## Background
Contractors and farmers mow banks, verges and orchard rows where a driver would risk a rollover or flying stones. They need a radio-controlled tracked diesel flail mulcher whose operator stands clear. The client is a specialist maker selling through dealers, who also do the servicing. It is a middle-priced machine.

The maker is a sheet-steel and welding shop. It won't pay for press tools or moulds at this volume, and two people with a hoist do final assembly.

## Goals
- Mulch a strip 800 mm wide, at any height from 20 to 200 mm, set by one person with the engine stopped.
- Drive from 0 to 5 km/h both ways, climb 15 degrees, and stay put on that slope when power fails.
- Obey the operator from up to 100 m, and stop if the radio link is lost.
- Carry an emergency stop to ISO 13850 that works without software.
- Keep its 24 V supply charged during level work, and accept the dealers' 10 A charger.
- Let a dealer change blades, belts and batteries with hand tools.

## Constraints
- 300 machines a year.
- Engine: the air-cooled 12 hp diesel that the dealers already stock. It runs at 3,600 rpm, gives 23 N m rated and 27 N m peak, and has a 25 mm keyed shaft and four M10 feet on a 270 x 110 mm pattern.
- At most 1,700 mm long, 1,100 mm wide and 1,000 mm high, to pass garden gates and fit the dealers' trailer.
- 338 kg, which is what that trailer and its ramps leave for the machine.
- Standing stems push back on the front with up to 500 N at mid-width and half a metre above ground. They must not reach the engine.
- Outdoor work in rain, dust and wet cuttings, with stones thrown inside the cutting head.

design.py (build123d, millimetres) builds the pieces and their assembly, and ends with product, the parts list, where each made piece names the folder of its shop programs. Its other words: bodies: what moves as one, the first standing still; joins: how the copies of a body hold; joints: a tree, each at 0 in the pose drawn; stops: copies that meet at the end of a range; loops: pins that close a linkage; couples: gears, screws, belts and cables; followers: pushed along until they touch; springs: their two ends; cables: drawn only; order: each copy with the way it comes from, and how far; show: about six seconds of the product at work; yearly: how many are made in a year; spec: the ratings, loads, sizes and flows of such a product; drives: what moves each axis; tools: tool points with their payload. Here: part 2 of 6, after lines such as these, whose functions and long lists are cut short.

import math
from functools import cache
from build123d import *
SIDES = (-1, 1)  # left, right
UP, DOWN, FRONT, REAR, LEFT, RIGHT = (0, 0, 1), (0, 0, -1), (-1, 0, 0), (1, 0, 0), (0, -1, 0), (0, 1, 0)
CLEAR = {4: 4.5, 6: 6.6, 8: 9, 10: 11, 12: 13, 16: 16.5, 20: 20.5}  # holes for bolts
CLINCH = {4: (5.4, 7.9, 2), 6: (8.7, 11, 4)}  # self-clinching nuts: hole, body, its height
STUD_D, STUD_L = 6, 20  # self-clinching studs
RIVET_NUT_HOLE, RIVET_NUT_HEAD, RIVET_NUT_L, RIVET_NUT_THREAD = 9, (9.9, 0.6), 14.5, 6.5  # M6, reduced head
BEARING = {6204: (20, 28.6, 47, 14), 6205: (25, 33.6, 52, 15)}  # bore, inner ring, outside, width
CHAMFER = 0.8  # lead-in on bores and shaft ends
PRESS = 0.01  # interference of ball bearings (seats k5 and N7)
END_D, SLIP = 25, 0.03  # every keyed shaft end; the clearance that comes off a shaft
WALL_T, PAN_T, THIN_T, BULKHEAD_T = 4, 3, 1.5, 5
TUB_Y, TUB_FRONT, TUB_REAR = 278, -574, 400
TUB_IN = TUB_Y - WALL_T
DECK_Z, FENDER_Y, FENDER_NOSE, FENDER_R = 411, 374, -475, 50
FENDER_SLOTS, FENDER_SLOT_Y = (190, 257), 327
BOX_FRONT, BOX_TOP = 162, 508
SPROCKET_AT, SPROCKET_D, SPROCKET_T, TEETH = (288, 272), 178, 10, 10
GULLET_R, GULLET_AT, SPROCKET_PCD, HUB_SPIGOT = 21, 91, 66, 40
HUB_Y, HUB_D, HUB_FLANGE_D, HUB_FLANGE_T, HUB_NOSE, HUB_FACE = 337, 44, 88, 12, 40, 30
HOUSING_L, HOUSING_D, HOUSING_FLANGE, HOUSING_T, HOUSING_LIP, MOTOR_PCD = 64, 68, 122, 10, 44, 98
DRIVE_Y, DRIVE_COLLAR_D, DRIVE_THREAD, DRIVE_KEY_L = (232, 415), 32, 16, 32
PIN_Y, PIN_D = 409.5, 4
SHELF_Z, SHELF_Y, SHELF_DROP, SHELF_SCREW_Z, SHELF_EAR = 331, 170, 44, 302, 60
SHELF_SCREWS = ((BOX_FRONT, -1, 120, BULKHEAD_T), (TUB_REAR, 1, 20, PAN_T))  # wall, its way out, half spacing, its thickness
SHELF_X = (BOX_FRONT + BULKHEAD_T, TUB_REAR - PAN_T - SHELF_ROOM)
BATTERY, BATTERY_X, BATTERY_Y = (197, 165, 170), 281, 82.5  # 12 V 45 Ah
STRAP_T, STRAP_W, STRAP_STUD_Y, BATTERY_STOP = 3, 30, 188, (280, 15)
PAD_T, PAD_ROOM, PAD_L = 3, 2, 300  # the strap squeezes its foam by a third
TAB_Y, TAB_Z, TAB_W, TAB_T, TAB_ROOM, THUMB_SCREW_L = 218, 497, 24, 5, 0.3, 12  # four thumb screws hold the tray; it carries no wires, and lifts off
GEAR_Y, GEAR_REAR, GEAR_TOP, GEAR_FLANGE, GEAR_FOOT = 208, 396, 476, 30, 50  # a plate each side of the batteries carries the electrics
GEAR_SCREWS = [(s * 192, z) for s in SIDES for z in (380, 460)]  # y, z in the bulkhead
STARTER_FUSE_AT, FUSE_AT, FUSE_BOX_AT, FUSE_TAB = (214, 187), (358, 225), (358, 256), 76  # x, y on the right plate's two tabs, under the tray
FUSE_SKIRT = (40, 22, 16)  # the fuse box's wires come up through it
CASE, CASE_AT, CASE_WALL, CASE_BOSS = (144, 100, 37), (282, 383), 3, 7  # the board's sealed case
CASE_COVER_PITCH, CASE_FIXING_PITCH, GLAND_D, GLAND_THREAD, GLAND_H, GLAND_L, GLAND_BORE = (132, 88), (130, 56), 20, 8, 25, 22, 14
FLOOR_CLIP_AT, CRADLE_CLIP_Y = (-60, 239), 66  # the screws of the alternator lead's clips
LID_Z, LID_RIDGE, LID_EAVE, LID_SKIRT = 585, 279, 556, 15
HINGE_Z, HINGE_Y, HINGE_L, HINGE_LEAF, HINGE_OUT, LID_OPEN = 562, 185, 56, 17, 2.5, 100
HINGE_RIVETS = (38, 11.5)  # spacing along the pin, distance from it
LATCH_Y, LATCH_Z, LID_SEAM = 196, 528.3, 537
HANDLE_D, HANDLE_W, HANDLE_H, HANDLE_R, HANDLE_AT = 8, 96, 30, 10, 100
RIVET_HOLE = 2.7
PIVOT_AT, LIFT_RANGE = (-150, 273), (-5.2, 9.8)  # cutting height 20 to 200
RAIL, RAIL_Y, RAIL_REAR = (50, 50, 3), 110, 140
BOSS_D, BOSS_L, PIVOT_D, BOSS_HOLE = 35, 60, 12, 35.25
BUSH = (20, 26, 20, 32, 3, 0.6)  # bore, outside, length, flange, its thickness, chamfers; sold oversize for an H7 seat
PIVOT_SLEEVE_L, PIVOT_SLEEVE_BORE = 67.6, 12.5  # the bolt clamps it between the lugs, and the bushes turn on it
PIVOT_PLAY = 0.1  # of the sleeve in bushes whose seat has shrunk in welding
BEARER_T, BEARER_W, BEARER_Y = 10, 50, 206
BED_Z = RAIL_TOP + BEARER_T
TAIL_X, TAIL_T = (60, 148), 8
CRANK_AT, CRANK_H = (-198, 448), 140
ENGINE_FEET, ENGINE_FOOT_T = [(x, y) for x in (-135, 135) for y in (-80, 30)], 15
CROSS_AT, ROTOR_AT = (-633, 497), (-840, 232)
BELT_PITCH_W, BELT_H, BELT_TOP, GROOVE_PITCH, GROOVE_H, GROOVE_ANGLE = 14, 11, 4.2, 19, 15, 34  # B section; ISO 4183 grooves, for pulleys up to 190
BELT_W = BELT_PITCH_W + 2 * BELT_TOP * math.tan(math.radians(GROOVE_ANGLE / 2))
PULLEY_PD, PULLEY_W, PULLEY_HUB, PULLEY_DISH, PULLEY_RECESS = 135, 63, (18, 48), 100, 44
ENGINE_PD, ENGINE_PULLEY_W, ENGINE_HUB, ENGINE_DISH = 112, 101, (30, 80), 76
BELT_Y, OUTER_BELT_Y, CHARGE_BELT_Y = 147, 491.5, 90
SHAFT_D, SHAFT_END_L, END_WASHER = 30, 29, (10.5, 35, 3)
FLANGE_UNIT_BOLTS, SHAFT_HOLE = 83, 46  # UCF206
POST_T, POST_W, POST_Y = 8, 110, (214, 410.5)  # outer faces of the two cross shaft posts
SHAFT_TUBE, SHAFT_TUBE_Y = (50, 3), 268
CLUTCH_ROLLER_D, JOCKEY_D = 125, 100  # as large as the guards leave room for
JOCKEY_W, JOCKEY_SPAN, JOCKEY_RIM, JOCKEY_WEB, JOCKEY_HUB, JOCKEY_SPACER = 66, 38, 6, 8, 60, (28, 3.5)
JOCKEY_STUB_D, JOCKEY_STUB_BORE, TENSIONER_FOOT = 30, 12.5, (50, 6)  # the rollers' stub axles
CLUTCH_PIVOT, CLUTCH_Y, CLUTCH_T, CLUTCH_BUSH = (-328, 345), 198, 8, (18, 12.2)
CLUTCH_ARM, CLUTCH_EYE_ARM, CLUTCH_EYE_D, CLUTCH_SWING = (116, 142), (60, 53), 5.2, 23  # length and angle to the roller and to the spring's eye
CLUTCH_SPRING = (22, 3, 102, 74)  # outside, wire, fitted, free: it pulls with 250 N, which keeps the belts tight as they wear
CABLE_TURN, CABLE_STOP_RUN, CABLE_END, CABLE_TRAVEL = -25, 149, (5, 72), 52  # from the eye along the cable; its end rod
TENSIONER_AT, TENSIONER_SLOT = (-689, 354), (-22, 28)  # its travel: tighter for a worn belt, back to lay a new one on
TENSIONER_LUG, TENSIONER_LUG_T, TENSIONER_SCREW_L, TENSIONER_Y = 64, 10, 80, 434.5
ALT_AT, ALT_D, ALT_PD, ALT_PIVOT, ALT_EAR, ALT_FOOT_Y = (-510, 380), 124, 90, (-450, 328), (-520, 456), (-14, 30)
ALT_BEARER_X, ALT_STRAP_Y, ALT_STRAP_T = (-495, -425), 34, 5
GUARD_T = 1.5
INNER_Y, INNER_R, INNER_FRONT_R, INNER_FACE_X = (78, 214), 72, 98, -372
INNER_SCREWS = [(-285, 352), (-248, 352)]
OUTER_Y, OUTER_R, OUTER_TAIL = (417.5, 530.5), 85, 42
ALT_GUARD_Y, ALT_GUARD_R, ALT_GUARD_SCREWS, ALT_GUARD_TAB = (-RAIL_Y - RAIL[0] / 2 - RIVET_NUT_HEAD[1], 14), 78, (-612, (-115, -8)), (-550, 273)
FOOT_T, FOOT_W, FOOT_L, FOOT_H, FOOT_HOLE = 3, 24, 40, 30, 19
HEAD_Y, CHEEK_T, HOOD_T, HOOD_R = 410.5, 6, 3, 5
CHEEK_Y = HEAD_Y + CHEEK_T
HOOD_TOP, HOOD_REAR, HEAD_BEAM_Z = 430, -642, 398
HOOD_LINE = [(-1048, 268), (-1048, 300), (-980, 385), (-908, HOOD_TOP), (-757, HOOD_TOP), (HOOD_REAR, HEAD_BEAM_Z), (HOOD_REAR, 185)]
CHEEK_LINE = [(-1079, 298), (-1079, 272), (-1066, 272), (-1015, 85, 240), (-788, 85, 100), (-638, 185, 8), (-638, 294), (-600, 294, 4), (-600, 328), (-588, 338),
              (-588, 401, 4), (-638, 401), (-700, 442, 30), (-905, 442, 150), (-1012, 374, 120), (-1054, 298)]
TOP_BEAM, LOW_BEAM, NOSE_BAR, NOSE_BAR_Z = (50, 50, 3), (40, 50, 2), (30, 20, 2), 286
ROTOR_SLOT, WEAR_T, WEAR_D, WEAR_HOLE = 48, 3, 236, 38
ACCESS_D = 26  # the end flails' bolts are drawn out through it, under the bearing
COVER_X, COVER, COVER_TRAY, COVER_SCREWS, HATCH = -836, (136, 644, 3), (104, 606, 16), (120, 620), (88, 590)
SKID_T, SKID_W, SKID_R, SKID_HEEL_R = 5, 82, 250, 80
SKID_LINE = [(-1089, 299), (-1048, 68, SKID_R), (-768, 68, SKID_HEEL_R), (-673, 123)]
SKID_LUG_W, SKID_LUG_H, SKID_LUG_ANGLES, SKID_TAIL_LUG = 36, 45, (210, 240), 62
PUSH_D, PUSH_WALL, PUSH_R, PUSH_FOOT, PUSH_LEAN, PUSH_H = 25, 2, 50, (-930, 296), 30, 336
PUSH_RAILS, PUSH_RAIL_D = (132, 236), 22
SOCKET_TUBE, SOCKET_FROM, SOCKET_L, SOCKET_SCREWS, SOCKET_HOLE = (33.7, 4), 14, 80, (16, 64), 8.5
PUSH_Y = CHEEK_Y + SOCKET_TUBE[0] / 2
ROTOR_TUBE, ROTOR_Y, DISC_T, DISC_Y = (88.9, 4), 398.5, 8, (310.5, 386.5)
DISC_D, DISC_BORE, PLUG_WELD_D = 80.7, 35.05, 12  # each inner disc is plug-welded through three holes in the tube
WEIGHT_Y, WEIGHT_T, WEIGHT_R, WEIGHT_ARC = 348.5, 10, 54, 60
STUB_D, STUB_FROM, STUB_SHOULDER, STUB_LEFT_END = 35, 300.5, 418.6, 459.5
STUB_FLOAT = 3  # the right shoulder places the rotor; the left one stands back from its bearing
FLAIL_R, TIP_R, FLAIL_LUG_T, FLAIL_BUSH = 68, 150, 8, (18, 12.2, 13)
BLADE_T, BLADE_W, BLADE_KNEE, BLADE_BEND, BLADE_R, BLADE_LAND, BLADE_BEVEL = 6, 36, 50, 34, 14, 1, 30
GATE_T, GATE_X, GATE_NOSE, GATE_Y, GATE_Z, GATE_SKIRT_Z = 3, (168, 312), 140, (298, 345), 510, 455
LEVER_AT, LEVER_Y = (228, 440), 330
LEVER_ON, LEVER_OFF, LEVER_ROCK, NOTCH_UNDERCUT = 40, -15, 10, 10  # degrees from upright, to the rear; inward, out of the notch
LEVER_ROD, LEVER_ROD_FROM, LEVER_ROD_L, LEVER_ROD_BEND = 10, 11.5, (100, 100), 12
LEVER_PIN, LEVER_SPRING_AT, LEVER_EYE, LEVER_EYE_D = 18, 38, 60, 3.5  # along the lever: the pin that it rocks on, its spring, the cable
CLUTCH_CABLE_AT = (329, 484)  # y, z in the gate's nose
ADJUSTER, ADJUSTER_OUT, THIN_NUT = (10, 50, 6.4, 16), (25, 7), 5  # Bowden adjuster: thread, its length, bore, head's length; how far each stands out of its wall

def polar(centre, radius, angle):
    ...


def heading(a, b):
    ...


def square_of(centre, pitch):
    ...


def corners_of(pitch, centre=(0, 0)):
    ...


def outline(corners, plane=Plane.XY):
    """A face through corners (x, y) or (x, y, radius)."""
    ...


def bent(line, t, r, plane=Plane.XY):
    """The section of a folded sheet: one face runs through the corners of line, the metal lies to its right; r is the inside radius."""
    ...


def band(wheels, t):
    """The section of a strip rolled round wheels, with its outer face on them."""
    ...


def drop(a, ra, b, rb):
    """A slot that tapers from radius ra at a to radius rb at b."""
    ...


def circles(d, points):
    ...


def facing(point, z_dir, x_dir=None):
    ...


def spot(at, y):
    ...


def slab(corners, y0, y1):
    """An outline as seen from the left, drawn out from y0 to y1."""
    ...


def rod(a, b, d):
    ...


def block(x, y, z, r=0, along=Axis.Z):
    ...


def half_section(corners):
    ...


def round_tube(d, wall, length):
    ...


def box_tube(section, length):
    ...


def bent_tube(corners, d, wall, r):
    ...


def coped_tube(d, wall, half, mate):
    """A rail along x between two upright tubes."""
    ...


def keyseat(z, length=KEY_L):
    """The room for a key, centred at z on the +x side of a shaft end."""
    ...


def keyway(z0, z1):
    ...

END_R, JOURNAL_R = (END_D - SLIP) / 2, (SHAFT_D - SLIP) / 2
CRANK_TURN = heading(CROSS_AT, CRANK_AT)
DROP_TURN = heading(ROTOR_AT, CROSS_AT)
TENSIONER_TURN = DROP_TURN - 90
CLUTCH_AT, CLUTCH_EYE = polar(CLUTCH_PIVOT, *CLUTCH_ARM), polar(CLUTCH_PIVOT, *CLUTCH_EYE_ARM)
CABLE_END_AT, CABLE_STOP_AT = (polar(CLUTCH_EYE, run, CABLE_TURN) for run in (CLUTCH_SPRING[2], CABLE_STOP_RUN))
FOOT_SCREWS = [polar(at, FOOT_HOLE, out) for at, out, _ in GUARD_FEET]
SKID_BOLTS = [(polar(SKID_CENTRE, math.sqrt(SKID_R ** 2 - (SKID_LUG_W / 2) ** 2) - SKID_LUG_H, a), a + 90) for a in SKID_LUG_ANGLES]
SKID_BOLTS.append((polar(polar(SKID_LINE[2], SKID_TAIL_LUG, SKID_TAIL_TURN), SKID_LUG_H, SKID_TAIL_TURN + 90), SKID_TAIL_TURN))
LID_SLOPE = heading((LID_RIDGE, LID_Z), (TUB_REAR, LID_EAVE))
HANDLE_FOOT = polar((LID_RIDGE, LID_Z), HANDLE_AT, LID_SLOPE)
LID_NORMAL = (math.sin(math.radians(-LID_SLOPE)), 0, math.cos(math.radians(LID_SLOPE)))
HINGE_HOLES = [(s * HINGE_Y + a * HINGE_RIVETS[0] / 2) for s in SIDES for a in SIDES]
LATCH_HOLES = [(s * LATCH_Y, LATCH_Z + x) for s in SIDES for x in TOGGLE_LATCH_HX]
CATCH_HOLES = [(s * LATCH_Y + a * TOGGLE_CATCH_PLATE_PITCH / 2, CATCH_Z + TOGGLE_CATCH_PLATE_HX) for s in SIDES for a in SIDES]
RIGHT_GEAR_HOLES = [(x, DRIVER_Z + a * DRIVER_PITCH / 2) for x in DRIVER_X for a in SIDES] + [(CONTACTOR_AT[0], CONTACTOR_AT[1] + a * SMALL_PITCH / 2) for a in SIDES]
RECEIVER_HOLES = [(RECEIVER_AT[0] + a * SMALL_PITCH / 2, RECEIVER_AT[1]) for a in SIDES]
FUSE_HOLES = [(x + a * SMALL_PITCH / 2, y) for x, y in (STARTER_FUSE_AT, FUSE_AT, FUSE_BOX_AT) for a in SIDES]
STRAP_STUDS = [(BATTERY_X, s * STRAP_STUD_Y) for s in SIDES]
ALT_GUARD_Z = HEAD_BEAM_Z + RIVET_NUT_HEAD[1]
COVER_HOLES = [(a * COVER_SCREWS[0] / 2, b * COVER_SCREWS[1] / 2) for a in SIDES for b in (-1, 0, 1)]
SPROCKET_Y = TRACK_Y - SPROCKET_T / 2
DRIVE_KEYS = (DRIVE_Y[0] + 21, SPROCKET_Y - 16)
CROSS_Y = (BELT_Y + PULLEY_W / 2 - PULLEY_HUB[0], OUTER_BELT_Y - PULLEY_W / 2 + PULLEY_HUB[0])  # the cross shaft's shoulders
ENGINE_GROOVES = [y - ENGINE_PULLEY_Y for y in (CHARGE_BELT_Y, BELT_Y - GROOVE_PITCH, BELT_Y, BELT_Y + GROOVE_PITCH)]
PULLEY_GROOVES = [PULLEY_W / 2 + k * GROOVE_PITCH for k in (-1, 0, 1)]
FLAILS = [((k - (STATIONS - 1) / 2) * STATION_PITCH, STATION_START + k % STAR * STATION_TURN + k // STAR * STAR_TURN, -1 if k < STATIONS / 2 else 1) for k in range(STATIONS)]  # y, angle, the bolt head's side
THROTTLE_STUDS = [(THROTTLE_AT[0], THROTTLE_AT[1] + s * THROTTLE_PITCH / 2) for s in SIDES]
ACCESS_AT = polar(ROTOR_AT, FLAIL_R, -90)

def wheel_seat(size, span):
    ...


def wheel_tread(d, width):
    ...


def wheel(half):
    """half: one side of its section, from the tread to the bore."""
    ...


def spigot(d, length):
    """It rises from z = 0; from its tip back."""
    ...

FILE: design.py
def make_sprocket():
    with BuildPart() as sprocket:
        with BuildSketch():
            Circle(SPROCKET_D / 2)
            with PolarLocations(GULLET_AT, TEETH):
                Circle(GULLET_R, mode=Mode.SUBTRACT)
            Circle(HUB_SPIGOT / 2 + 0.2, mode=Mode.SUBTRACT)
            with PolarLocations(SPROCKET_PCD / 2, 4, 45):
                Circle(CLEAR[10] / 2, mode=Mode.SUBTRACT)
            for k in range(4):  # lightening slots
                SlotArc(Edge.make_three_point_arc(*(polar((0, 0), 53, 90 * k + a) for a in (-20, 0, 20))), 13, mode=Mode.SUBTRACT)
        extrude(amount=SPROCKET_T)
    return sprocket.part


HUB_SEAT = SPROCKET_Y - HUB_Y
HUB_L = HUB_SEAT + SPROCKET_T
HUB_INNER = [(HUB_FACE / 2, 0), (HUB_FACE / 2, 1), (HUB_NOSE / 2, 1), (HUB_NOSE / 2, 8), (HUB_D / 2, 8), (HUB_D / 2, HUB_SEAT - HUB_FLANGE_T), (HUB_FLANGE_D / 2, HUB_SEAT - HUB_FLANGE_T)]
HUB_OUTER = [(HUB_SPIGOT / 2 - CHAMFER, HUB_L), (HUB_SPIGOT / 2, HUB_L - CHAMFER), (HUB_SPIGOT / 2, HUB_SEAT), (HUB_FLANGE_D / 2, HUB_SEAT)]
HUB_BORE = [(END_D / 2 + CHAMFER, 0), (END_D / 2, CHAMFER), (END_D / 2, HUB_L)]


def make_sprocket_hub():
    with BuildPart() as hub:
        revolve(half_section(HUB_INNER + HUB_OUTER[::-1] + HUB_BORE[::-1]), Axis.Z)
        add(keyway(0, HUB_L), mode=Mode.SUBTRACT)
        with PolarLocations(SPROCKET_PCD / 2, 4, 45):
            Hole(5)  # M10
    return hub.part


HOUSING_BORE = [(BEARING[6205][2] / 2 + CHAMFER, 0), (BEARING[6205][2] / 2, CHAMFER), (BEARING[6205][2] / 2, HUB_Y - TUB_Y), (HOUSING_LIP / 2, HUB_Y - TUB_Y), (HOUSING_LIP / 2, HOUSING_L)]
HOUSING_LINE = [(HOUSING_D / 2 - 2, HOUSING_L), (HOUSING_D / 2, HOUSING_L - 2), (HOUSING_D / 2, HOUSING_T), (HOUSING_FLANGE / 2, HOUSING_T)]


def make_axle_housing():
    with BuildPart() as housing:
        revolve(half_section(HOUSING_BORE + HOUSING_LINE + [(HOUSING_FLANGE / 2, 0)]), Axis.Z)
        with PolarLocations(MOTOR_PCD / 2, 4, 45):
            Hole(CLEAR[10] / 2)
    return housing.part


DRIVE_COLLAR = (TUB_Y + BEARING[6205][3], HUB_Y - BEARING[6205][3])
DRIVE_NECK = HUB_Y + HUB_L - 1
DRIVE_SEAT = END_D + PRESS
DRIVE_INNER = [(END_R - CHAMFER, DRIVE_Y[0]), (END_R, DRIVE_Y[0] + CHAMFER), (END_R, TUB_Y), (DRIVE_SEAT / 2, TUB_Y + 1), (DRIVE_SEAT / 2, DRIVE_COLLAR[0]),
               (DRIVE_COLLAR_D / 2, DRIVE_COLLAR[0])]
DRIVE_OUTER = [(DRIVE_THREAD / 2 - 1.2, DRIVE_Y[1]), (DRIVE_THREAD / 2, DRIVE_Y[1] - 1.2), (DRIVE_THREAD / 2, DRIVE_NECK), (END_R - CHAMFER, DRIVE_NECK),
               (END_R, DRIVE_NECK - CHAMFER), (END_R, HUB_Y), (DRIVE_SEAT / 2, HUB_Y - 1), (DRIVE_SEAT / 2, DRIVE_COLLAR[1]), (DRIVE_COLLAR_D / 2, DRIVE_COLLAR[1])]
DRIVE_RELIEF = (13.6, 3)


def make_drive_axle():
    with BuildPart() as axle:
        revolve(half_section([(0, DRIVE_Y[0]), *DRIVE_INNER, *DRIVE_OUTER[::-1], (0, DRIVE_Y[1])]), Axis.Z)
        revolve(half_section([(r, DRIVE_NECK + z) for r, z in ((DRIVE_RELIEF[0] / 2, 0), (10, 0), (10, DRIVE_RELIEF[1]), (DRIVE_RELIEF[0] / 2, DRIVE_RELIEF[1]))]), Axis.Z, mode=Mode.SUBTRACT)
        for z in DRIVE_KEYS:
            add(keyseat(z, DRIVE_KEY_L), mode=Mode.SUBTRACT)
        add(rod((-10, 0, PIN_Y), (10, 0, PIN_Y), PIN_D), mode=Mode.SUBTRACT)
    return axle.part


# ---- Battery box, tray and lid ----
def make_battery_shelf():
    (front, rear), low = SHELF_X, SHELF_Z - SHELF_DROP
    with BuildPart() as shelf:
        extrude(bent([(front, low), (front, SHELF_Z), (rear, SHELF_Z), (rear, low)], PAN_T, PAN_T, Plane.XZ), amount=SHELF_Y, both=True)
        add(block((BATTERY_X - SHELF_EAR / 2, BATTERY_X + SHELF_EAR / 2), (PAN_T - GEAR_Y, GEAR_Y - PAN_T), (SHELF_Z - PAN_T, SHELF_Z), 5))
        for x, (_, out, y, _) in zip(SHELF_X, SHELF_SCREWS):
            add([rod((x, s * y, SHELF_SCREW_Z), (x - out * PAN_T, s * y, SHELF_SCREW_Z), CLINCH[6][0]) for s in SIDES], mode=Mode.SUBTRACT)
        with Locations(*[(*at, SHELF_Z) for at in STRAP_STUDS]):
            Hole(STUD_D / 2, PAN_T)
    return shelf.part


def gear_plate():
    """On the right. Its flange is screwed to the bulkhead, and its foot lies under the battery strap's."""
    t, front, low = PAN_T, BOX_FRONT + BULKHEAD_T, SHELF_Z + 2 * PAN_T
    with BuildPart() as plate:
        extrude(bent([(front, GEAR_Y - GEAR_FLANGE), (front, GEAR_Y), (GEAR_REAR, GEAR_Y)], t, t, Plane.XY.offset(low)), amount=GEAR_TOP - 2 * t - low)
        extrude(bent([(GEAR_Y, low + t), (GEAR_Y, SHELF_Z), (SHELF_Y, SHELF_Z)], t, t, Plane.YZ.offset(BATTERY_X - GEAR_FOOT / 2)), amount=GEAR_FOOT)
        add([rod((front, y, z), (front + t, y, z), CLINCH[6][0]) for y, z in GEAR_SCREWS[2:]], mode=Mode.SUBTRACT)
        with Locations((*STRAP_STUDS[1], SHELF_Z + t)):
            Hole(CLEAR[6] / 2, t)
    return plate.part


def make_left_gear_plate():
    with BuildPart() as plate:
        add(gear_plate().mirror(Plane.XZ))
        for d, points in ((CLINCH[4][0], RECEIVER_HOLES), (CLEAR[4], corners_of(CASE_FIXING_PITCH, CASE_AT))):
            add([rod(spot(at, -GEAR_Y), spot(at, PAN_T - GEAR_Y), d) for at in points], mode=Mode.SUBTRACT)
    return plate.part


def make_right_gear_plate():
    t, knee = PAN_T, GEAR_TOP - 3 * PAN_T
    with BuildPart() as plate:
        add(gear_plate())
        for (x, _), line in ((STARTER_FUSE_AT, [(SHELF_Y, GEAR_TOP), (GEAR_Y, GEAR_TOP), (GEAR_Y, knee)]), (FUSE_AT, [(GEAR_Y - t, knee), (GEAR_Y - t, GEAR_TOP), (TUB_IN - 1, GEAR_TOP)])):
            extrude(bent(line, t, t, Plane.YZ.offset(x - FUSE_TAB / 2)), amount=FUSE_TAB)
        add([rod(spot(at, GEAR_Y), spot(at, GEAR_Y - t), CLINCH[4][0]) for at in RIGHT_GEAR_HOLES], mode=Mode.SUBTRACT)
        with BuildSketch(Plane.XY.offset(GEAR_TOP)):
            with Locations(*FUSE_HOLES):
                Circle(CLINCH[4][0] / 2)
            with Locations(FUSE_BOX_AT):
                RectangleRounded(FUSE_SKIRT[0] + 2, FUSE_SKIRT[1] + 2, 2)
        extrude(amount=-t, mode=Mode.SUBTRACT)
    return plate.part


def make_battery_stop():
    with BuildPart() as stop:
        with BuildSketch():
            add(outline([(-BATTERY_STOP[0] / 2, 0), (BATTERY_STOP[0] / 2, 0), (BATTERY_STOP[0] / 2, BATTERY_STOP[1], 5), (-BATTERY_STOP[0] / 2, BATTERY_STOP[1], 5)]))
        extrude(amount=PAN_T)
    return stop.part


def make_battery_strap():
    leg, top, toe = BATTERY_Y + BATTERY[1] / 2 + 0.5 + STRAP_T, BATTERY[2] + PAD_ROOM + STRAP_T - PAN_T, STRAP_STUD_Y + 12
    with BuildPart() as strap:
        extrude(bent([(-toe, STRAP_T), (-leg, STRAP_T), (-leg, top), (leg, top), (leg, STRAP_T), (toe, STRAP_T)], STRAP_T, STRAP_T, Plane.YZ), amount=STRAP_W / 2, both=True)
        with Locations(*[(0, s * STRAP_STUD_Y, STRAP_T) for s in SIDES]):
            Hole(CLEAR[6] / 2)
    return strap.part


def make_tray():
    t, front, rear = THIN_T, BOX_FRONT, TUB_REAR
    edge, knee = TUB_Y - 2 * t, BOX_TOP + 2 * t + 2
    with BuildPart() as tray:
        extrude(bent([(rear, knee), (rear, BOX_TOP), (front, BOX_TOP), (front, knee)], t, t, Plane.XZ), amount=edge - 2, both=True)
        extrude(bent([(TUB_Y, knee), (TUB_Y, BOX_TOP), (-TUB_Y, BOX_TOP), (-TUB_Y, knee)], t, t, Plane.YZ.offset(front + 2 * t + 2)), amount=rear - front - 4 * t - 4)
        for x, top in ((front, HINGE_Z - 1), (rear - t, LID_SEAM)):
            add(block((x, x + t), (-TUB_Y + t + 0.5, TUB_Y - t - 0.5), (knee, top)))
        for y in (-TUB_Y, TUB_Y - t):
            add(slab([(front, knee), (rear, knee), (rear, LID_EAVE - 4), (LID_RIDGE, LID_Z - 4), (front, LID_Z - 4)], y, y + t))
        for x, points in ((front, [(y, HINGE_Z - HINGE_RIVETS[1]) for y in HINGE_HOLES]), (rear - t, LATCH_HOLES)):
            add([rod((x, y, z), (x + t, y, z), RIVET_HOLE) for y, z in points], mode=Mode.SUBTRACT)
    return tray.part


def make_tray_tab():
    """It hangs under the tray, just inside a wall of the box."""
    half, top = TAB_W / 2, BOX_TOP - TAB_Z
    with BuildPart() as tab:
        with BuildSketch():
            add(outline([(-half, -top, 5), (half, -top, 5), (half, top), (-half, top)]))
            add(circles(6, [(0, 0)]), mode=Mode.SUBTRACT)  # M6
        extrude(amount=TAB_T)
    return tab.part


def make_lid():
    t, front, rear, ridge = THIN_T, BOX_FRONT, TUB_REAR, (LID_RIDGE, LID_Z)
    half, edge = TUB_Y - t - 1, TUB_Y - t + 0.5
    slope = math.dist(ridge, (rear, LID_EAVE))
    with BuildPart() as lid:
        extrude(bent([(front, HINGE_Z + 1), (front, LID_Z), ridge, (rear, LID_EAVE), (rear, LID_SEAM)], t, t, Plane.XZ), amount=half, both=True)
        for a, b, normal in (((front + 5, LID_Z), (LID_RIDGE - 2.5, LID_Z), UP), (polar(ridge, 2.5, LID_SLOPE), polar(ridge, slope - 5, LID_SLOPE), LID_NORMAL)):
            for s in SIDES:  # the side skirts pass outside the tray
                plane = Plane(spot(a, s * half), x_dir=(0, s, 0), z_dir=Vector(0, s, 0).cross(Vector(normal)))
                reach = edge - half + 2 * t
                add(Solid.extrude(bent([(0, 0), (reach, 0), (reach, -LID_SKIRT)], t, t, plane), Vector(spot(b, 0)) - Vector(spot(a, 0))))
        for x, points in ((front, [(y, HINGE_Z + HINGE_RIVETS[1]) for y in HINGE_HOLES]), (rear - t, CATCH_HOLES)):
            add([rod((x, y, z), (x + t, y, z), RIVET_HOLE) for y, z in points], mode=Mode.SUBTRACT)
        with Locations(*[facing(spot(HANDLE_FOOT, s * HANDLE_W / 2), LID_NORMAL) for s in SIDES]):
            Hole(CLEAR[4] / 2, 2 * t)
    return lid.part


HANDLE_LINE = [(-HANDLE_W / 2, 0, 0), (-HANDLE_W / 2, 0, HANDLE_H), (HANDLE_W / 2, 0, HANDLE_H), (HANDLE_W / 2, 0, 0)]
HANDLE_TAP = 10


def make_handle():
    with BuildPart() as handle:
        add(bent_tube(HANDLE_LINE, HANDLE_D, 0, HANDLE_R))
        with GridLocations(HANDLE_W, 0, 2, 1):
            Hole(2, HANDLE_TAP)  # M4
            Hole(3.3 / 2, HANDLE_TAP + 1)
    return handle.part


# ---- Cradle ----
def make_cradle_rail():
    """Along z, from the hood to the tail; the pivot's hole lies along x."""
    with BuildPart() as rail:
        add(box_tube(RAIL, RAIL_REAR - HOOD_REAR))
        middle = (RAIL_REAR + HOOD_REAR) / 2
        add(rod((-RAIL[0], 0, PIVOT_AT[0] - middle), (RAIL[0], 0, PIVOT_AT[0] - middle), BOSS_HOLE), mode=Mode.SUBTRACT)
        add(rod((0, 0, ALT_GUARD_TAB[0] - middle), (-RAIL[0], 0, ALT_GUARD_TAB[0] - middle), RIVET_NUT_HOLE), mode=Mode.SUBTRACT)
    return rail.part


BOSS_BORE = [(BUSH[1] / 2 + CHAMFER, BOSS_L / 2), (BUSH[1] / 2, BOSS_L / 2 - CHAMFER)]


def make_pivot_boss():
    return wheel([(BOSS_D / 2, BOSS_L / 2 - CHAMFER), (BOSS_D / 2 - CHAMFER, BOSS_L / 2), *BOSS_BORE])


def make_pivot_sleeve():
    with BuildPart() as sleeve:
        Cylinder((BUSH[0] - PIVOT_PLAY) / 2, PIVOT_SLEEVE_L)
        chamfer(sleeve.edges().filter_by(GeomType.CIRCLE), CHAMFER)
        Hole(PIVOT_SLEEVE_BORE / 2)
    return sleeve.part


def engine_bearer(reach, clips=()):
    with BuildPart() as bearer:
        with BuildSketch():
            add(outline([(a * BEARER_W / 2, y, 4) for a, y in ((-1, -RAIL_Y - RAIL[0] / 2), (1, -RAIL_Y - RAIL[0] / 2), (1, reach), (-1, reach))]))
            add(circles(10, [(0, y) for _, y in ENGINE_FEET[:2]]), mode=Mode.SUBTRACT)  # M10
            for y in clips:
                add(circles(6, [(0, y)]), mode=Mode.SUBTRACT)  # M6
        extrude(amount=BEARER_T)
    return bearer.part


def make_front_bearer():
    return engine_bearer(BEARER_Y + CLUTCH_T, [CRADLE_CLIP_Y])


def make_rear_bearer():
    return engine_bearer(RAIL_Y + RAIL[0] / 2)


def make_alternator_bearer():
    with BuildPart() as bearer:
        with BuildSketch():
            RectangleRounded(ALT_BEARER_X[1] - ALT_BEARER_X[0], 2 * RAIL_Y + 4, 4)
        extrude(amount=BEARER_T)
    return bearer.part


def make_tail_plate():
    with BuildPart() as plate:
        with BuildSketch():
            RectangleRounded(TAIL_X[1] - TAIL_X[0], 2 * RAIL_Y + 30, 6)
        extrude(amount=TAIL_T)
    return plate.part


def make_alternator_lug():
    foot = BED_Z - ALT_PIVOT[1]
    with BuildPart() as lug:
        with BuildSketch():
            add(outline([(-14, foot), (22, foot), (22, foot + 6), (11, 14, 12), (-14, 14, 13)]))
            add(circles(CLEAR[10], [(0, 0)]), mode=Mode.SUBTRACT)
        extrude(amount=POST_T)
    return lug.part


def make_alternator_strap():
    radius, ear = math.dist(ALT_PIVOT, ALT_EAR), heading(ALT_PIVOT, ALT_EAR)
    arc = lambda a, b: Edge.make_three_point_arc(*(polar(ALT_PIVOT, radius, ear + v) for v in (a, (a + b) / 2, b)))
    with BuildPart() as strap:
        with BuildSketch():
            SlotArc(arc(-12, 24), 24)
            add(outline([(-634, HEAD_BEAM_Z), (-598, HEAD_BEAM_Z), polar(ALT_PIVOT, radius - 8, ear + 22), polar(ALT_PIVOT, radius + 10, ear + 18), (-634, HEAD_BEAM_Z + 14)]))
            SlotArc(arc(-12, 8), CLEAR[8], mode=Mode.SUBTRACT)  # swings the alternator to tension its belt
        extrude(amount=ALT_STRAP_T)
    return strap.part

def make_clutch_post():
    x, rear = CRANK_AT[0] + ENGINE_FEET[0][0], round(CABLE_STOP_AT[0]) + 19
    with BuildPart() as post:
        with BuildSketch():
            add(outline([(x - BEARER_W / 2, BED_Z), (rear, BED_Z, 5), (rear, 350, 8), (-230, 368, 10), (x - BEARER_W / 2, 368, 15)]))
            add(circles(CLEAR[12], [CLUTCH_PIVOT]), mode=Mode.SUBTRACT)
            add(circles(6, INNER_SCREWS), mode=Mode.SUBTRACT)  # M6
        extrude(amount=CLUTCH_T)
    return post.part


def make_cable_stop():
    with BuildPart() as stop:
        with BuildSketch():
            add(outline([(-12, 0), (12, 0), (12, 24, 8), (-12, 24, 8)]))
            add(circles(CLEAR[ADJUSTER[0]], [(0, 12)]), mode=Mode.SUBTRACT)
        extrude(amount=WALL_T)
    return stop.part


def make_clutch_arm():
    elbow = polar(CLUTCH_EYE, -16, CABLE_TURN)
    with BuildPart() as arm:
        with BuildSketch():
            add([drop(CLUTCH_PIVOT, 20, CLUTCH_AT, 19), drop(CLUTCH_PIVOT, 20, elbow, 10), drop(elbow, 10, CLUTCH_EYE, 6.5)])
            add(circles(CLUTCH_BUSH[0] + 0.3, [CLUTCH_PIVOT]), mode=Mode.SUBTRACT)
            add(circles(CLEAR[12], [CLUTCH_AT]), mode=Mode.SUBTRACT)
            add(circles(CLUTCH_EYE_D, [CLUTCH_EYE]), mode=Mode.SUBTRACT)  # the spring hooks in here
        extrude(amount=CLUTCH_T)
    return arm.part


def make_clutch_spring():
    return round_tube(*CLUTCH_SPRING[:3])


def jockey_dish(d):
    rim = d / 2 - JOCKEY_RIM
    return [(rim, JOCKEY_W / 2), (rim - 1, JOCKEY_WEB / 2, 3), (JOCKEY_HUB / 2 + 1, JOCKEY_WEB / 2, 3), (JOCKEY_HUB / 2, JOCKEY_SPAN / 2)]


def jockey_roller(d):
    return wheel(wheel_tread(d, JOCKEY_W) + jockey_dish(d) + wheel_seat(6204, JOCKEY_SPAN))


def make_clutch_roller():
    return jockey_roller(CLUTCH_ROLLER_D)


def make_jockey_roller():
    return jockey_roller(JOCKEY_D)


JOCKEY_INNER_L = JOCKEY_SPAN - 2 * BEARING[6204][3]
CLUTCH_SPACER_L = CLUTCH_Y - CLUTCH_T - BELT_Y - JOCKEY_SPAN / 2
TENSIONER_SPACER_L = OUTER_BELT_Y - JOCKEY_SPAN / 2 - CHEEK_Y
CLUTCH_SPACER_LINE = [*spigot(BEARING[6204][0] - SLIP, JOCKEY_SPAN - 1), (JOCKEY_STUB_D / 2, 0)]
TENSIONER_SPACER_LINE = [*CLUTCH_SPACER_LINE, *((d / 2, TENSIONER_FOOT[1] - TENSIONER_SPACER_L) for d in (JOCKEY_STUB_D, TENSIONER_FOOT[0]))]


def make_jockey_spacer():
    return round_tube(*JOCKEY_SPACER, JOCKEY_INNER_L)


def jockey_stub(line, length):
    """Both bearings sit on its spigot; the bolt only clamps."""
    bore = JOCKEY_STUB_BORE / 2
    with BuildPart() as stub:
        revolve(half_section([(bore, line[0][1]), *line, (line[-1][0], -length), (bore, -length)]), Axis.Z)
    return stub.part


def make_clutch_spacer():
    return jockey_stub(CLUTCH_SPACER_LINE, CLUTCH_SPACER_L)


def make_tensioner_spacer():
    return jockey_stub(TENSIONER_SPACER_LINE, TENSIONER_SPACER_L)


CLUTCH_BUSH_LINE = [(12.5, 0), (12.5, BEARER_Y - CLUTCH_Y), (CLUTCH_BUSH[0] / 2, BEARER_Y - CLUTCH_Y), (CLUTCH_BUSH[0] / 2, BEARER_Y - CLUTCH_Y + CLUTCH_T + 0.4)]


def make_clutch_bush():
    with BuildPart() as bush:
        revolve(half_section([(CLUTCH_BUSH[1] / 2, 0), *CLUTCH_BUSH_LINE, (CLUTCH_BUSH[1] / 2, CLUTCH_BUSH_LINE[-1][1])]), Axis.Z)
    return bush.part


def make_tensioner_lug():
    reach = TENSIONER_Y - CHEEK_Y
    with BuildPart() as lug:
        with BuildSketch():
            add(outline([(-14, 0), (14, 0), (14, reach + 15, 10), (-14, reach + 15, 10)]))
            add(circles(10, [(0, reach)]), mode=Mode.SUBTRACT)  # M10
        extrude(amount=TENSIONER_LUG_T)
    return lug.part


# ---- Belt drive ----
def groove(pitch_d, z):
    """The corners of one V groove."""
    top, taper = pitch_d / 2 + BELT_TOP, GROOVE_H * math.tan(math.radians(GROOVE_ANGLE / 2))
    return [(top, z - BELT_W / 2), (top - GROOVE_H, z - BELT_W / 2 + taper), (top - GROOVE_H, z + BELT_W / 2 - taper), (top, z + BELT_W / 2)]


def pulley(pitch_d, width, grooves, hub, dish):
    top, bore = pitch_d / 2 + BELT_TOP, END_D / 2
    with BuildPart() as wheel:
        revolve(half_section([(dish / 2, 0), (top - 1, 0), (top, 1), *(p for z in grooves for p in groove(pitch_d, z)), (top, width - 1), (top - 1, width),
                              (dish / 2, width), (dish / 2, width - 2), (PULLEY_RECESS / 2, width - 2), (PULLEY_RECESS / 2, hub[1]), (bore, hub[1]),
                              (bore, hub[0] + CHAMFER), (bore + CHAMFER, hub[0]), (dish / 2, hub[0])]), Axis.Z)
        add(keyway(*hub), mode=Mode.SUBTRACT)
    return wheel.part


def make_shaft_pulley():
    return pulley(PULLEY_PD, PULLEY_W, PULLEY_GROOVES, PULLEY_HUB, PULLEY_DISH)


def make_engine_pulley():
    return pulley(ENGINE_PD, ENGINE_PULLEY_W, ENGINE_GROOVES, ENGINE_HUB, ENGINE_DISH)


END_TAP = 22  # depth of the M10 thread in a shaft end


def shaft_end(shoulder, r=SHAFT_D / 2):
    """A keyed end that rises from a shoulder, from its tip back."""
    tip = shoulder + SHAFT_END_L
    return [(END_R - CHAMFER, tip), (END_R, tip - CHAMFER), (END_R, shoulder), (r - 0.5, shoulder), (r, shoulder - 0.5)]


def end_hole(tip):
    """M10, with the tap drill's hole under it."""
    return half_section([(0, tip), (5, tip), (5, tip - END_TAP), (4.25, tip - END_TAP), (4.25, tip - END_TAP - 5), (0, tip - END_TAP - 7.5)])


CROSS_HALF = (CROSS_Y[1] - CROSS_Y[0]) / 2


def make_cross_shaft():
    with BuildPart() as shaft:
        revolve(half_section([(0, 0), (0, CROSS_HALF + SHAFT_END_L), *shaft_end(CROSS_HALF), (SHAFT_D / 2, 0)]), Axis.Z)
        revolve(end_hole(CROSS_HALF + SHAFT_END_L), Axis.Z, mode=Mode.SUBTRACT)
        add(keyseat(CROSS_HALF + SHAFT_END_L / 2), mode=Mode.SUBTRACT)
        mirror(about=Plane.XY)
    return shaft.part


def shaft_post():
    """It stands on the head's beam and follows the hood's rear slope."""
    x, z = CROSS_AT
    front, rear, top = x - POST_W / 2, x + POST_W / 2, z + POST_W / 2
    slope = (HOOD_TOP - HEAD_BEAM_Z) / (HOOD_REAR - HOOD_LINE[4][0])
    with BuildSketch() as post:
        add(outline([(front, HEAD_BEAM_Z + slope * (HOOD_REAR - front)), (HOOD_REAR, HEAD_BEAM_Z), (HOOD_REAR + TOP_BEAM[0], HEAD_BEAM_Z), (rear, HEAD_BEAM_Z + 14), (rear, top, 12), (front, top, 12)]))
        add(circles(SHAFT_HOLE - 4, [CROSS_AT]), mode=Mode.SUBTRACT)
        add(circles(CLEAR[10], square_of(CROSS_AT, FLANGE_UNIT_BOLTS)), mode=Mode.SUBTRACT)
    return post.sketch


def make_inner_post():
    with BuildPart() as post:
        extrude(shaft_post(), amount=POST_T)
    return post.part


def make_outer_post():
    with BuildPart() as post:
        with BuildSketch():
            add(shaft_post())
            add(drop((CROSS_AT[0] + 40, FOOT_SCREWS[0][1] + 6), 14, FOOT_SCREWS[0], 14))  # an ear for the guard
            add(circles(6, FOOT_SCREWS[:1]), mode=Mode.SUBTRACT)  # M6
        extrude(amount=POST_T)
    return post.part


def make_shaft_tube():
    return round_tube(*SHAFT_TUBE, POST_Y[1] - POST_T - SHAFT_TUBE_Y)


# ---- Guards ----
def make_inner_guard_band():
    front_end, rear_end = 222, -80
    start = polar(polar(CRANK_AT, INNER_R, rear_end), -12, rear_end + 90)
    end = polar(polar(CROSS_AT, INNER_FRONT_R, front_end), 14, front_end + 90)
    with BuildPart() as strip:
        extrude(band([(*start, 0), (*CRANK_AT, INNER_R), (*CROSS_AT, INNER_FRONT_R), (*end, 0)], GUARD_T), amount=INNER_Y[1] - INNER_Y[0], dir=UP)
    return strip.part


def make_inner_guard_face():
    """About the crankshaft, with the cross shaft along -x."""
    span = math.dist(CRANK_AT, CROSS_AT)
    screws = [polar((0, 0), math.dist(CRANK_AT, p), heading(CRANK_AT, p) - CRANK_TURN) for p in INNER_SCREWS]
    with BuildPart() as face:
        with BuildSketch():
            add(drop((0, 0), INNER_R, (-span, 0), INNER_FRONT_R))
            with Locations((INNER_FACE_X, 0)):
                Rectangle(span, span, align=(Align.MAX, Align.CENTER), mode=Mode.SUBTRACT)
            (x0, y0), (x1, y1) = screws
            add(outline([(x0 - 20, -60), (x0 - 14, y0 - 13, 8), (x1 + 14, y1 - 13, 8), (x1 + 20, -60)]))
            add(circles(CLEAR[6], screws), mode=Mode.SUBTRACT)
            add(circles(12, [(0, 0)]), mode=Mode.SUBTRACT)
            for k in range(9):  # a whirl of slots
                SlotArc(Edge.make_three_point_arc(polar((0, 0), 24, 40 * k + 28), polar((0, 0), 41, 40 * k + 24), polar((0, 0), 54, 40 * k + 8)), 9, mode=Mode.SUBTRACT)
            for k in range(6):  # chevrons
                for s in SIDES:
                    x = -118 - 42 * k
                    add(drop((x, s * 20), 4, (x + 36, s * (50 + 2 * k)), 9), mode=Mode.SUBTRACT)
        extrude(amount=GUARD_T)
    return face.part


def make_outer_guard_band():
    start = polar(polar(CROSS_AT, OUTER_R, DROP_TURN - 90), -OUTER_TAIL, DROP_TURN)
    end = polar(polar(ROTOR_AT, OUTER_R, DROP_TURN - 90), OUTER_TAIL, DROP_TURN)
    with BuildPart() as strip:
        extrude(band([(*start, 0), (*CROSS_AT, OUTER_R), (*ROTOR_AT, OUTER_R), (*end, 0)], GUARD_T), amount=OUTER_Y[1] - OUTER_Y[0], dir=UP)
    return strip.part


def make_outer_guard_face():
    """About the rotor, with the cross shaft along +x."""
    span = math.dist(ROTOR_AT, CROSS_AT)
    with BuildPart() as face:
        with BuildSketch():
            SlotCenterPoint((span / 2, 0), (span, 0), 2 * OUTER_R)
            for centre in ((0, 0), (span, 0)):
                add(circles(16, [centre]), mode=Mode.SUBTRACT)
                for k in range(6):
                    add(drop(polar(centre, 33, 60 * k), 3, polar(centre, 52, 60 * k), 7), mode=Mode.SUBTRACT)
            for start in (-100, 80):
                SlotArc(Edge.make_three_point_arc(*(polar((span / 2, -18), 50, start + a) for a in (0, 75, 150))), 7, mode=Mode.SUBTRACT)
        extrude(amount=GUARD_T)
    return face.part


def make_guard_foot():
    """Its base lies on z = 0 and points along +x; its leg lies against the band, at x = 0."""
    with BuildPart() as foot:
        extrude(bent([(FOOT_H, 0), (0, 0), (0, FOOT_L)], FOOT_T, FOOT_T, Plane.XZ), amount=FOOT_W / 2, both=True)
        with Locations((FOOT_HOLE, 0, FOOT_T)):
            Hole(CLEAR[6] / 2)
    return foot.part


ALT_GUARD_LINE = [(ALT_AT[0] + ALT_GUARD_R, ALT_AT[1] - 24, 0), (*ALT_AT, ALT_GUARD_R), (HOOD_REAR + TOP_BEAM[0], ALT_GUARD_Z + GUARD_T + 3, -3), (HOOD_REAR + 16, ALT_GUARD_Z + GUARD_T, 0)]


def make_alternator_guard_band():
    with BuildPart() as strip:
        extrude(band(ALT_GUARD_LINE, GUARD_T), amount=ALT_GUARD_Y[1] - ALT_GUARD_Y[0], dir=UP)
        for y in ALT_GUARD_SCREWS[1]:
            z = ALT_GUARD_Y[1] - y
            add(rod((ALT_GUARD_SCREWS[0], ALT_GUARD_Z, z), (ALT_GUARD_SCREWS[0], ALT_GUARD_Z + GUARD_T, z), CLEAR[6]), mode=Mode.SUBTRACT)
    return strip.part


def make_alternator_guard_face():
    (x, z), (tab_x, tab_z) = ALT_AT, ALT_GUARD_TAB
    with BuildPart() as face:
        with BuildSketch():
            with Locations(ALT_AT):
                Circle(ALT_GUARD_R)
            add(outline([(x - 90, z - 90), (x + 90, z - 90), (x + 90, z - 30), (x - 90, z - 30)]), mode=Mode.SUBTRACT)
            add(outline([(tab_x - 11, z - 30), (tab_x - 11, tab_z - 11, 8), (tab_x + 11, tab_z - 11, 8), (tab_x + 11, z - 30)]))
            add(circles(CLEAR[6], [ALT_GUARD_TAB]), mode=Mode.SUBTRACT)
            for k in range(8):
                add(drop(polar((x, z + 22), 13, 45 * k), 1.5, polar((x, z + 22), 36, 45 * k), 4), mode=Mode.SUBTRACT)
        extrude(amount=GUARD_T)
    return face.part


# ---- Head ----
def make_hood():
    with BuildPart() as hood:
        extrude(bent(HOOD_LINE, HOOD_T, HOOD_R, Plane.XZ), amount=HEAD_Y, both=True)
        with BuildSketch(Plane((COVER_X, 0, HOOD_TOP))):
            RectangleRounded(*HATCH, 10)  # the blades are reached through here
            with Locations(*COVER_HOLES):
                Circle(CLINCH[6][0] / 2)
        extrude(amount=-HOOD_T, mode=Mode.SUBTRACT)
    return hood.part


def cheek():
    with BuildSketch() as plate:
        add(outline(CHEEK_LINE))
        SlotCenterPoint((ROTOR_AT[0], 0), ROTOR_AT, ROTOR_SLOT, mode=Mode.SUBTRACT)  # the rotor comes up this slot
        add(circles(CLEAR[10], square_of(ROTOR_AT, FLANGE_UNIT_BOLTS) + [at for at, _ in SKID_BOLTS]), mode=Mode.SUBTRACT)
    return plate.sketch


def make_left_cheek():
    with BuildPart() as plate:
        extrude(cheek(), amount=CHEEK_T)
    return plate.part


def make_right_cheek():
    with BuildPart() as plate:
        with BuildSketch():
            add(cheek())
            add(circles(6, FOOT_SCREWS[1:3]), mode=Mode.SUBTRACT)  # M6
            SlotArc(Edge.make_line(*(polar(TENSIONER_AT, run, TENSIONER_TURN) for run in TENSIONER_SLOT)), CLEAR[12], mode=Mode.SUBTRACT)
        extrude(amount=CHEEK_T)
    return plate.part


def make_wear_plate():
    """It lines the cheek and shuts its slot."""
    x, z = ROTOR_AT
    with BuildPart() as plate:
        with BuildSketch():
            with Locations(ROTOR_AT):
                Circle(WEAR_D / 2)
            add(outline([(x - 35, z), (x - 35, CHEEK_LINE[3][1] + 3, 5), (x + 35, CHEEK_LINE[3][1] + 3, 5), (x + 35, z)]))
            add(circles(WEAR_HOLE, [ROTOR_AT]) + circles(ACCESS_D, [ACCESS_AT]), mode=Mode.SUBTRACT)
            add(circles(CLEAR[10], square_of(ROTOR_AT, FLANGE_UNIT_BOLTS) + FOOT_SCREWS[1:2]), mode=Mode.SUBTRACT)
        extrude(amount=WEAR_T)
    return plate.part


def make_top_beam():
    with BuildPart() as beam:
        add(box_tube(TOP_BEAM, 2 * HEAD_Y))
        x = ALT_GUARD_SCREWS[0] - HOOD_REAR - TOP_BEAM[0] / 2
        add([rod((x, 0, -y), (x, TOP_BEAM[1], -y), RIVET_NUT_HOLE) for y in ALT_GUARD_SCREWS[1]], mode=Mode.SUBTRACT)
    return beam.part


def make_low_beam():
    return box_tube(LOW_BEAM, 2 * HEAD_Y)


def make_nose_bar():
    return box_tube(NOSE_BAR, 2 * HEAD_Y)


def make_cover_frame():
    with BuildPart() as frame:
        with BuildSketch():
            RectangleRounded(COVER[0], COVER[1], 10)
            RectangleRounded(*HATCH, 10, mode=Mode.SUBTRACT)
            add(circles(CLEAR[6], COVER_HOLES), mode=Mode.SUBTRACT)
        extrude(amount=COVER[2])
    return frame.part


def make_cover_top():
    t, (w, length, h) = THIN_T, COVER_TRAY
    with BuildPart() as top:
        extrude(bent([(-w / 2, 0), (-w / 2, h), (w / 2, h), (w / 2, 0)], t, t, Plane.XZ), amount=length / 2 - 2 * t - 1, both=True)
        extrude(bent([(-length / 2, 0), (-length / 2, h), (length / 2, h), (length / 2, 0)], t, t, Plane.YZ), amount=w / 2 - 2 * t - 1, both=True)
    return top.part


def skid(s):
    hole = polar(SKID_LINE[0], 12, heading(*SKID_LINE[:2]))
    with BuildPart() as strip:
        extrude(bent(SKID_LINE, SKID_T, SKID_R, Plane.XZ), amount=SKID_W / 2, both=True)
        add(rod(spot(hole, s * 26), spot(polar(hole, SKID_T, heading(*SKID_LINE[:2]) - 90), s * 26), CLEAR[8]), mode=Mode.SUBTRACT)
    return strip.part


def make_left_skid():
    return skid(-1)


def make_right_skid():
    with BuildPart() as strip:
        add(skid(-1).mirror(Plane.XZ))
    return strip.part


def make_skid_lug():
    half = SKID_LUG_W / 2
    with BuildPart() as lug:
        with BuildSketch():
            add(outline([(-half, -SKID_LUG_H), (half, -SKID_LUG_H), (half, 18, 8), (-half, 18, 8)]))
            add(circles(CLEAR[10], [(0, 0)]), mode=Mode.SUBTRACT)
        extrude(amount=SKID_T / 2, both=True)
    return lug.part


PUSH_LINE = [(0, -PUSH_Y, 0), (0, -PUSH_Y, PUSH_H), (0, PUSH_Y, PUSH_H), (0, PUSH_Y, 0)]


PUSH_HOLES = [(s * PUSH_Y, SOCKET_FROM + z) for s in SIDES for z in SOCKET_SCREWS]


def make_push_hoop():
    with BuildPart() as hoop:
        add(bent_tube(PUSH_LINE, PUSH_D, PUSH_WALL, PUSH_R))
        add([rod((0, *at), (PUSH_D, *at), SOCKET_HOLE) for at in PUSH_HOLES], mode=Mode.SUBTRACT)
    return hoop.part


def make_push_rail():
    return coped_tube(PUSH_RAIL_D, PUSH_WALL, PUSH_Y, PUSH_D)


def make_push_socket():
    with BuildPart() as socket:
        add(round_tube(*SOCKET_TUBE, SOCKET_L))
        add([rod((0, 0, z), (SOCKET_TUBE[0], 0, z), SOCKET_HOLE) for z in SOCKET_SCREWS], mode=Mode.SUBTRACT)  # a nut is welded over each
    return socket.part


# ---- Rotor: welded in a fixture that holds both journals in line ----
# The balancer slides the two weights at each end round the tube until the rotor runs smoothly, and welds them there: up to 2600 g mm an end.
PLUG_WELDS = [(ROTOR_Y + s * (DISC_Y[0] + DISC_T / 2), polar((0, 0), 1, turn - FLAILS[k][1])) for s, k in zip(SIDES, (1, -2)) for turn in (60, 180, 300)]  # z, the way out


def make_rotor_tube():
    with BuildPart() as tube:
        add(round_tube(*ROTOR_TUBE, 2 * ROTOR_Y))
        add([rod((0, 0, z), (x * ROTOR_TUBE[0], y * ROTOR_TUBE[0], z), PLUG_WELD_D) for z, (x, y) in PLUG_WELDS], mode=Mode.SUBTRACT)
    return tube.part


def make_rotor_disc():
    with BuildPart() as disc:
        Cylinder(DISC_D / 2, DISC_T, align=(Align.CENTER, Align.CENTER, Align.MIN))
        chamfer(disc.edges().filter_by(GeomType.CIRCLE), CHAMFER)
        Hole(DISC_BORE / 2)
    return disc.part


def make_balance_weight():
    with BuildPart() as weight:
        with BuildSketch():
            add(outline([(0, 0), *(polar((0, 0), 2 * WEIGHT_R, s * WEIGHT_ARC / 2) for s in SIDES)]))
            Circle(WEIGHT_R, mode=Mode.INTERSECT)
            Circle(ROTOR_TUBE[0] / 2, mode=Mode.SUBTRACT)
        extrude(amount=WEIGHT_T / 2, both=True)
    return weight.part


STUB_ROOT = [(JOURNAL_R, STUB_SHOULDER), (STUB_D / 2, STUB_SHOULDER)]
LEFT_STUB_LINE = [(JOURNAL_R - CHAMFER, STUB_LEFT_END), (JOURNAL_R, STUB_LEFT_END - CHAMFER), *((r, z - STUB_FLOAT) for r, z in STUB_ROOT)]
RIGHT_STUB_LINE = [*shaft_end(CROSS_Y[1], JOURNAL_R), *STUB_ROOT]


def make_left_stub():
    with BuildPart() as stub:
        revolve(half_section([(0, STUB_LEFT_END), *LEFT_STUB_LINE, (STUB_D / 2, STUB_FROM), (0, STUB_FROM)]), Axis.Z)
    return stub.part


def make_right_stub():
    tip = RIGHT_STUB_LINE[0][1]
    with BuildPart() as stub:
        revolve(half_section([(0, tip), *RIGHT_STUB_LINE, (STUB_D / 2, STUB_FROM), (0, STUB_FROM)]), Axis.Z)
        revolve(end_hole(tip), Axis.Z, mode=Mode.SUBTRACT)
        add(keyseat(tip - SHAFT_END_L / 2), mode=Mode.SUBTRACT)
    return stub.part


def make_flail_lug():
    with BuildPart() as lug:
        with BuildSketch():
            add(drop((30, 0), 23, (FLAIL_R, 0), 17))
            Circle(ROTOR_TUBE[0] / 2, mode=Mode.SUBTRACT)
            add(circles(12.4, [(FLAIL_R, 0)]), mode=Mode.SUBTRACT)
        extrude(amount=FLAIL_LUG_T / 2, both=True)
    return lug.part


def make_flail_bush():
    with BuildPart() as bush:
        Cylinder(FLAIL_BUSH[0] / 2, FLAIL_BUSH[2])
        Hole(FLAIL_BUSH[1] / 2)
    return bush.part


BLADE_TIP = polar((BLADE_KNEE, BLADE_T), (TIP_R - FLAIL_R - BLADE_KNEE - BLADE_T * math.sin(math.radians(BLADE_BEND))) / math.cos(math.radians(BLADE_BEND)), BLADE_BEND)


def blade_blank():
    """It hangs by the hole at the origin; its back lies on z = 0 and its tip is bent away from it."""
    half = BLADE_W / 2
    with BuildPart() as blade:
        extrude(bent([(-half, BLADE_T), (BLADE_KNEE, BLADE_T), BLADE_TIP], BLADE_T, BLADE_R, Plane.XZ), amount=half, both=True)
        extrude(outline([(-half, -half, 17), (TIP_R, -half), (TIP_R, half), (-half, half, 17)]), amount=TIP_R, mode=Mode.INTERSECT)
        Hole(FLAIL_BUSH[0] / 2 + 0.25)
    return blade.part


def make_blade():
    half, back = BLADE_W / 2, BLADE_T / math.tan(math.radians(BLADE_BEVEL))
    along = Vector(math.cos(math.radians(BLADE_BEND)), 0, math.sin(math.radians(BLADE_BEND)))
    plane = Plane(Vector(spot(BLADE_TIP, 0)) + along, x_dir=RIGHT, z_dir=along)
    with BuildPart() as blade:
        add(blade_blank())
        for s in SIDES:  # both edges are ground, so that a worn blade can be turned round
            extrude(outline([(s * half, -BLADE_LAND), (s * (half - back), -BLADE_LAND - BLADE_T), (s * half, -BLADE_LAND - BLADE_T)], plane), amount=-TIP_R, mode=Mode.SUBTRACT)
    return blade.part


# ---- Hand controls ----
def lever_cut(angle, edge):
    """Where the lever's front (-1) or rear (1) passes through the gate's top."""
    tan, cos = math.tan(math.radians(angle)), math.cos(math.radians(angle))
    return LEVER_AT[0] + edge * (max(edge * (z - LEVER_AT[1]) * tan for z in (GATE_Z, GATE_Z - GATE_T)) + LEVER_ROD / 2 / cos + 0.1)


def lever_lane(angle, z):
    """Where the lever's middle passes the height z, when it is rocked out of the notch."""
    return LEVER_Y - ((z - LEVER_AT[1]) / math.cos(math.radians(angle)) - LEVER_PIN) * math.tan(math.radians(LEVER_ROCK))


def make_lever_gate():
    t, (inner, outer), (front, rear), r = GATE_T, GATE_Y, GATE_X, LEVER_ROD / 2
    skirt, undercut = GATE_NOSE + 2 * t + 1, math.tan(math.radians(NOTCH_UNDERCUT))
    near, far = lever_lane(LEVER_ON, GATE_Z) - r - 0.25, lever_lane(0, GATE_Z - t) + r + 1
    stop, notch, end = lever_cut(LEVER_OFF, -1), lever_cut(LEVER_ON, -1) - 0.1, lever_cut(LEVER_ON, 1) + 2
    slot = [(stop, near), (end, near), (end, LEVER_Y + r), (notch - r * undercut, LEVER_Y + r), (notch + (LEVER_Y - far) * undercut, far), (stop, far)]
    with BuildPart() as gate:
        extrude(bent([(inner, GATE_Z), (outer, GATE_Z), (outer, DECK_Z), (inner + 14, DECK_Z)], t, t, Plane.YZ.offset(skirt)), amount=rear - skirt)
        add(block((skirt, front), GATE_Y, (DECK_Z, GATE_SKIRT_Z)), mode=Mode.SUBTRACT)
        extrude(bent([(GATE_NOSE, CLUTCH_CABLE_AT[1] - 14), (GATE_NOSE, GATE_Z), (front, GATE_Z)], t, t, Plane.XZ.offset(-inner)), amount=inner - outer + 2 * t)
        extrude(outline(slot, Plane.XY.offset(GATE_Z)), amount=-t, mode=Mode.SUBTRACT)  # the cable's pull draws the lever into the undercut notch
        for at, d in ((LEVER_AT, CLEAR[10]), *((at, CLEAR[6]) for at in THROTTLE_STUDS)):
            add(rod(spot(at, outer), spot(at, outer - t), d), mode=Mode.SUBTRACT)
        add(rod((GATE_NOSE, *CLUTCH_CABLE_AT), (GATE_NOSE + t, *CLUTCH_CABLE_AT), CLEAR[ADJUSTER[0]]), mode=Mode.SUBTRACT)
        with Locations(*[(x, FENDER_SLOT_Y - 3, DECK_Z) for x in FENDER_SLOTS]):
            Hole(CLEAR[8] / 2, t)
    return gate.part
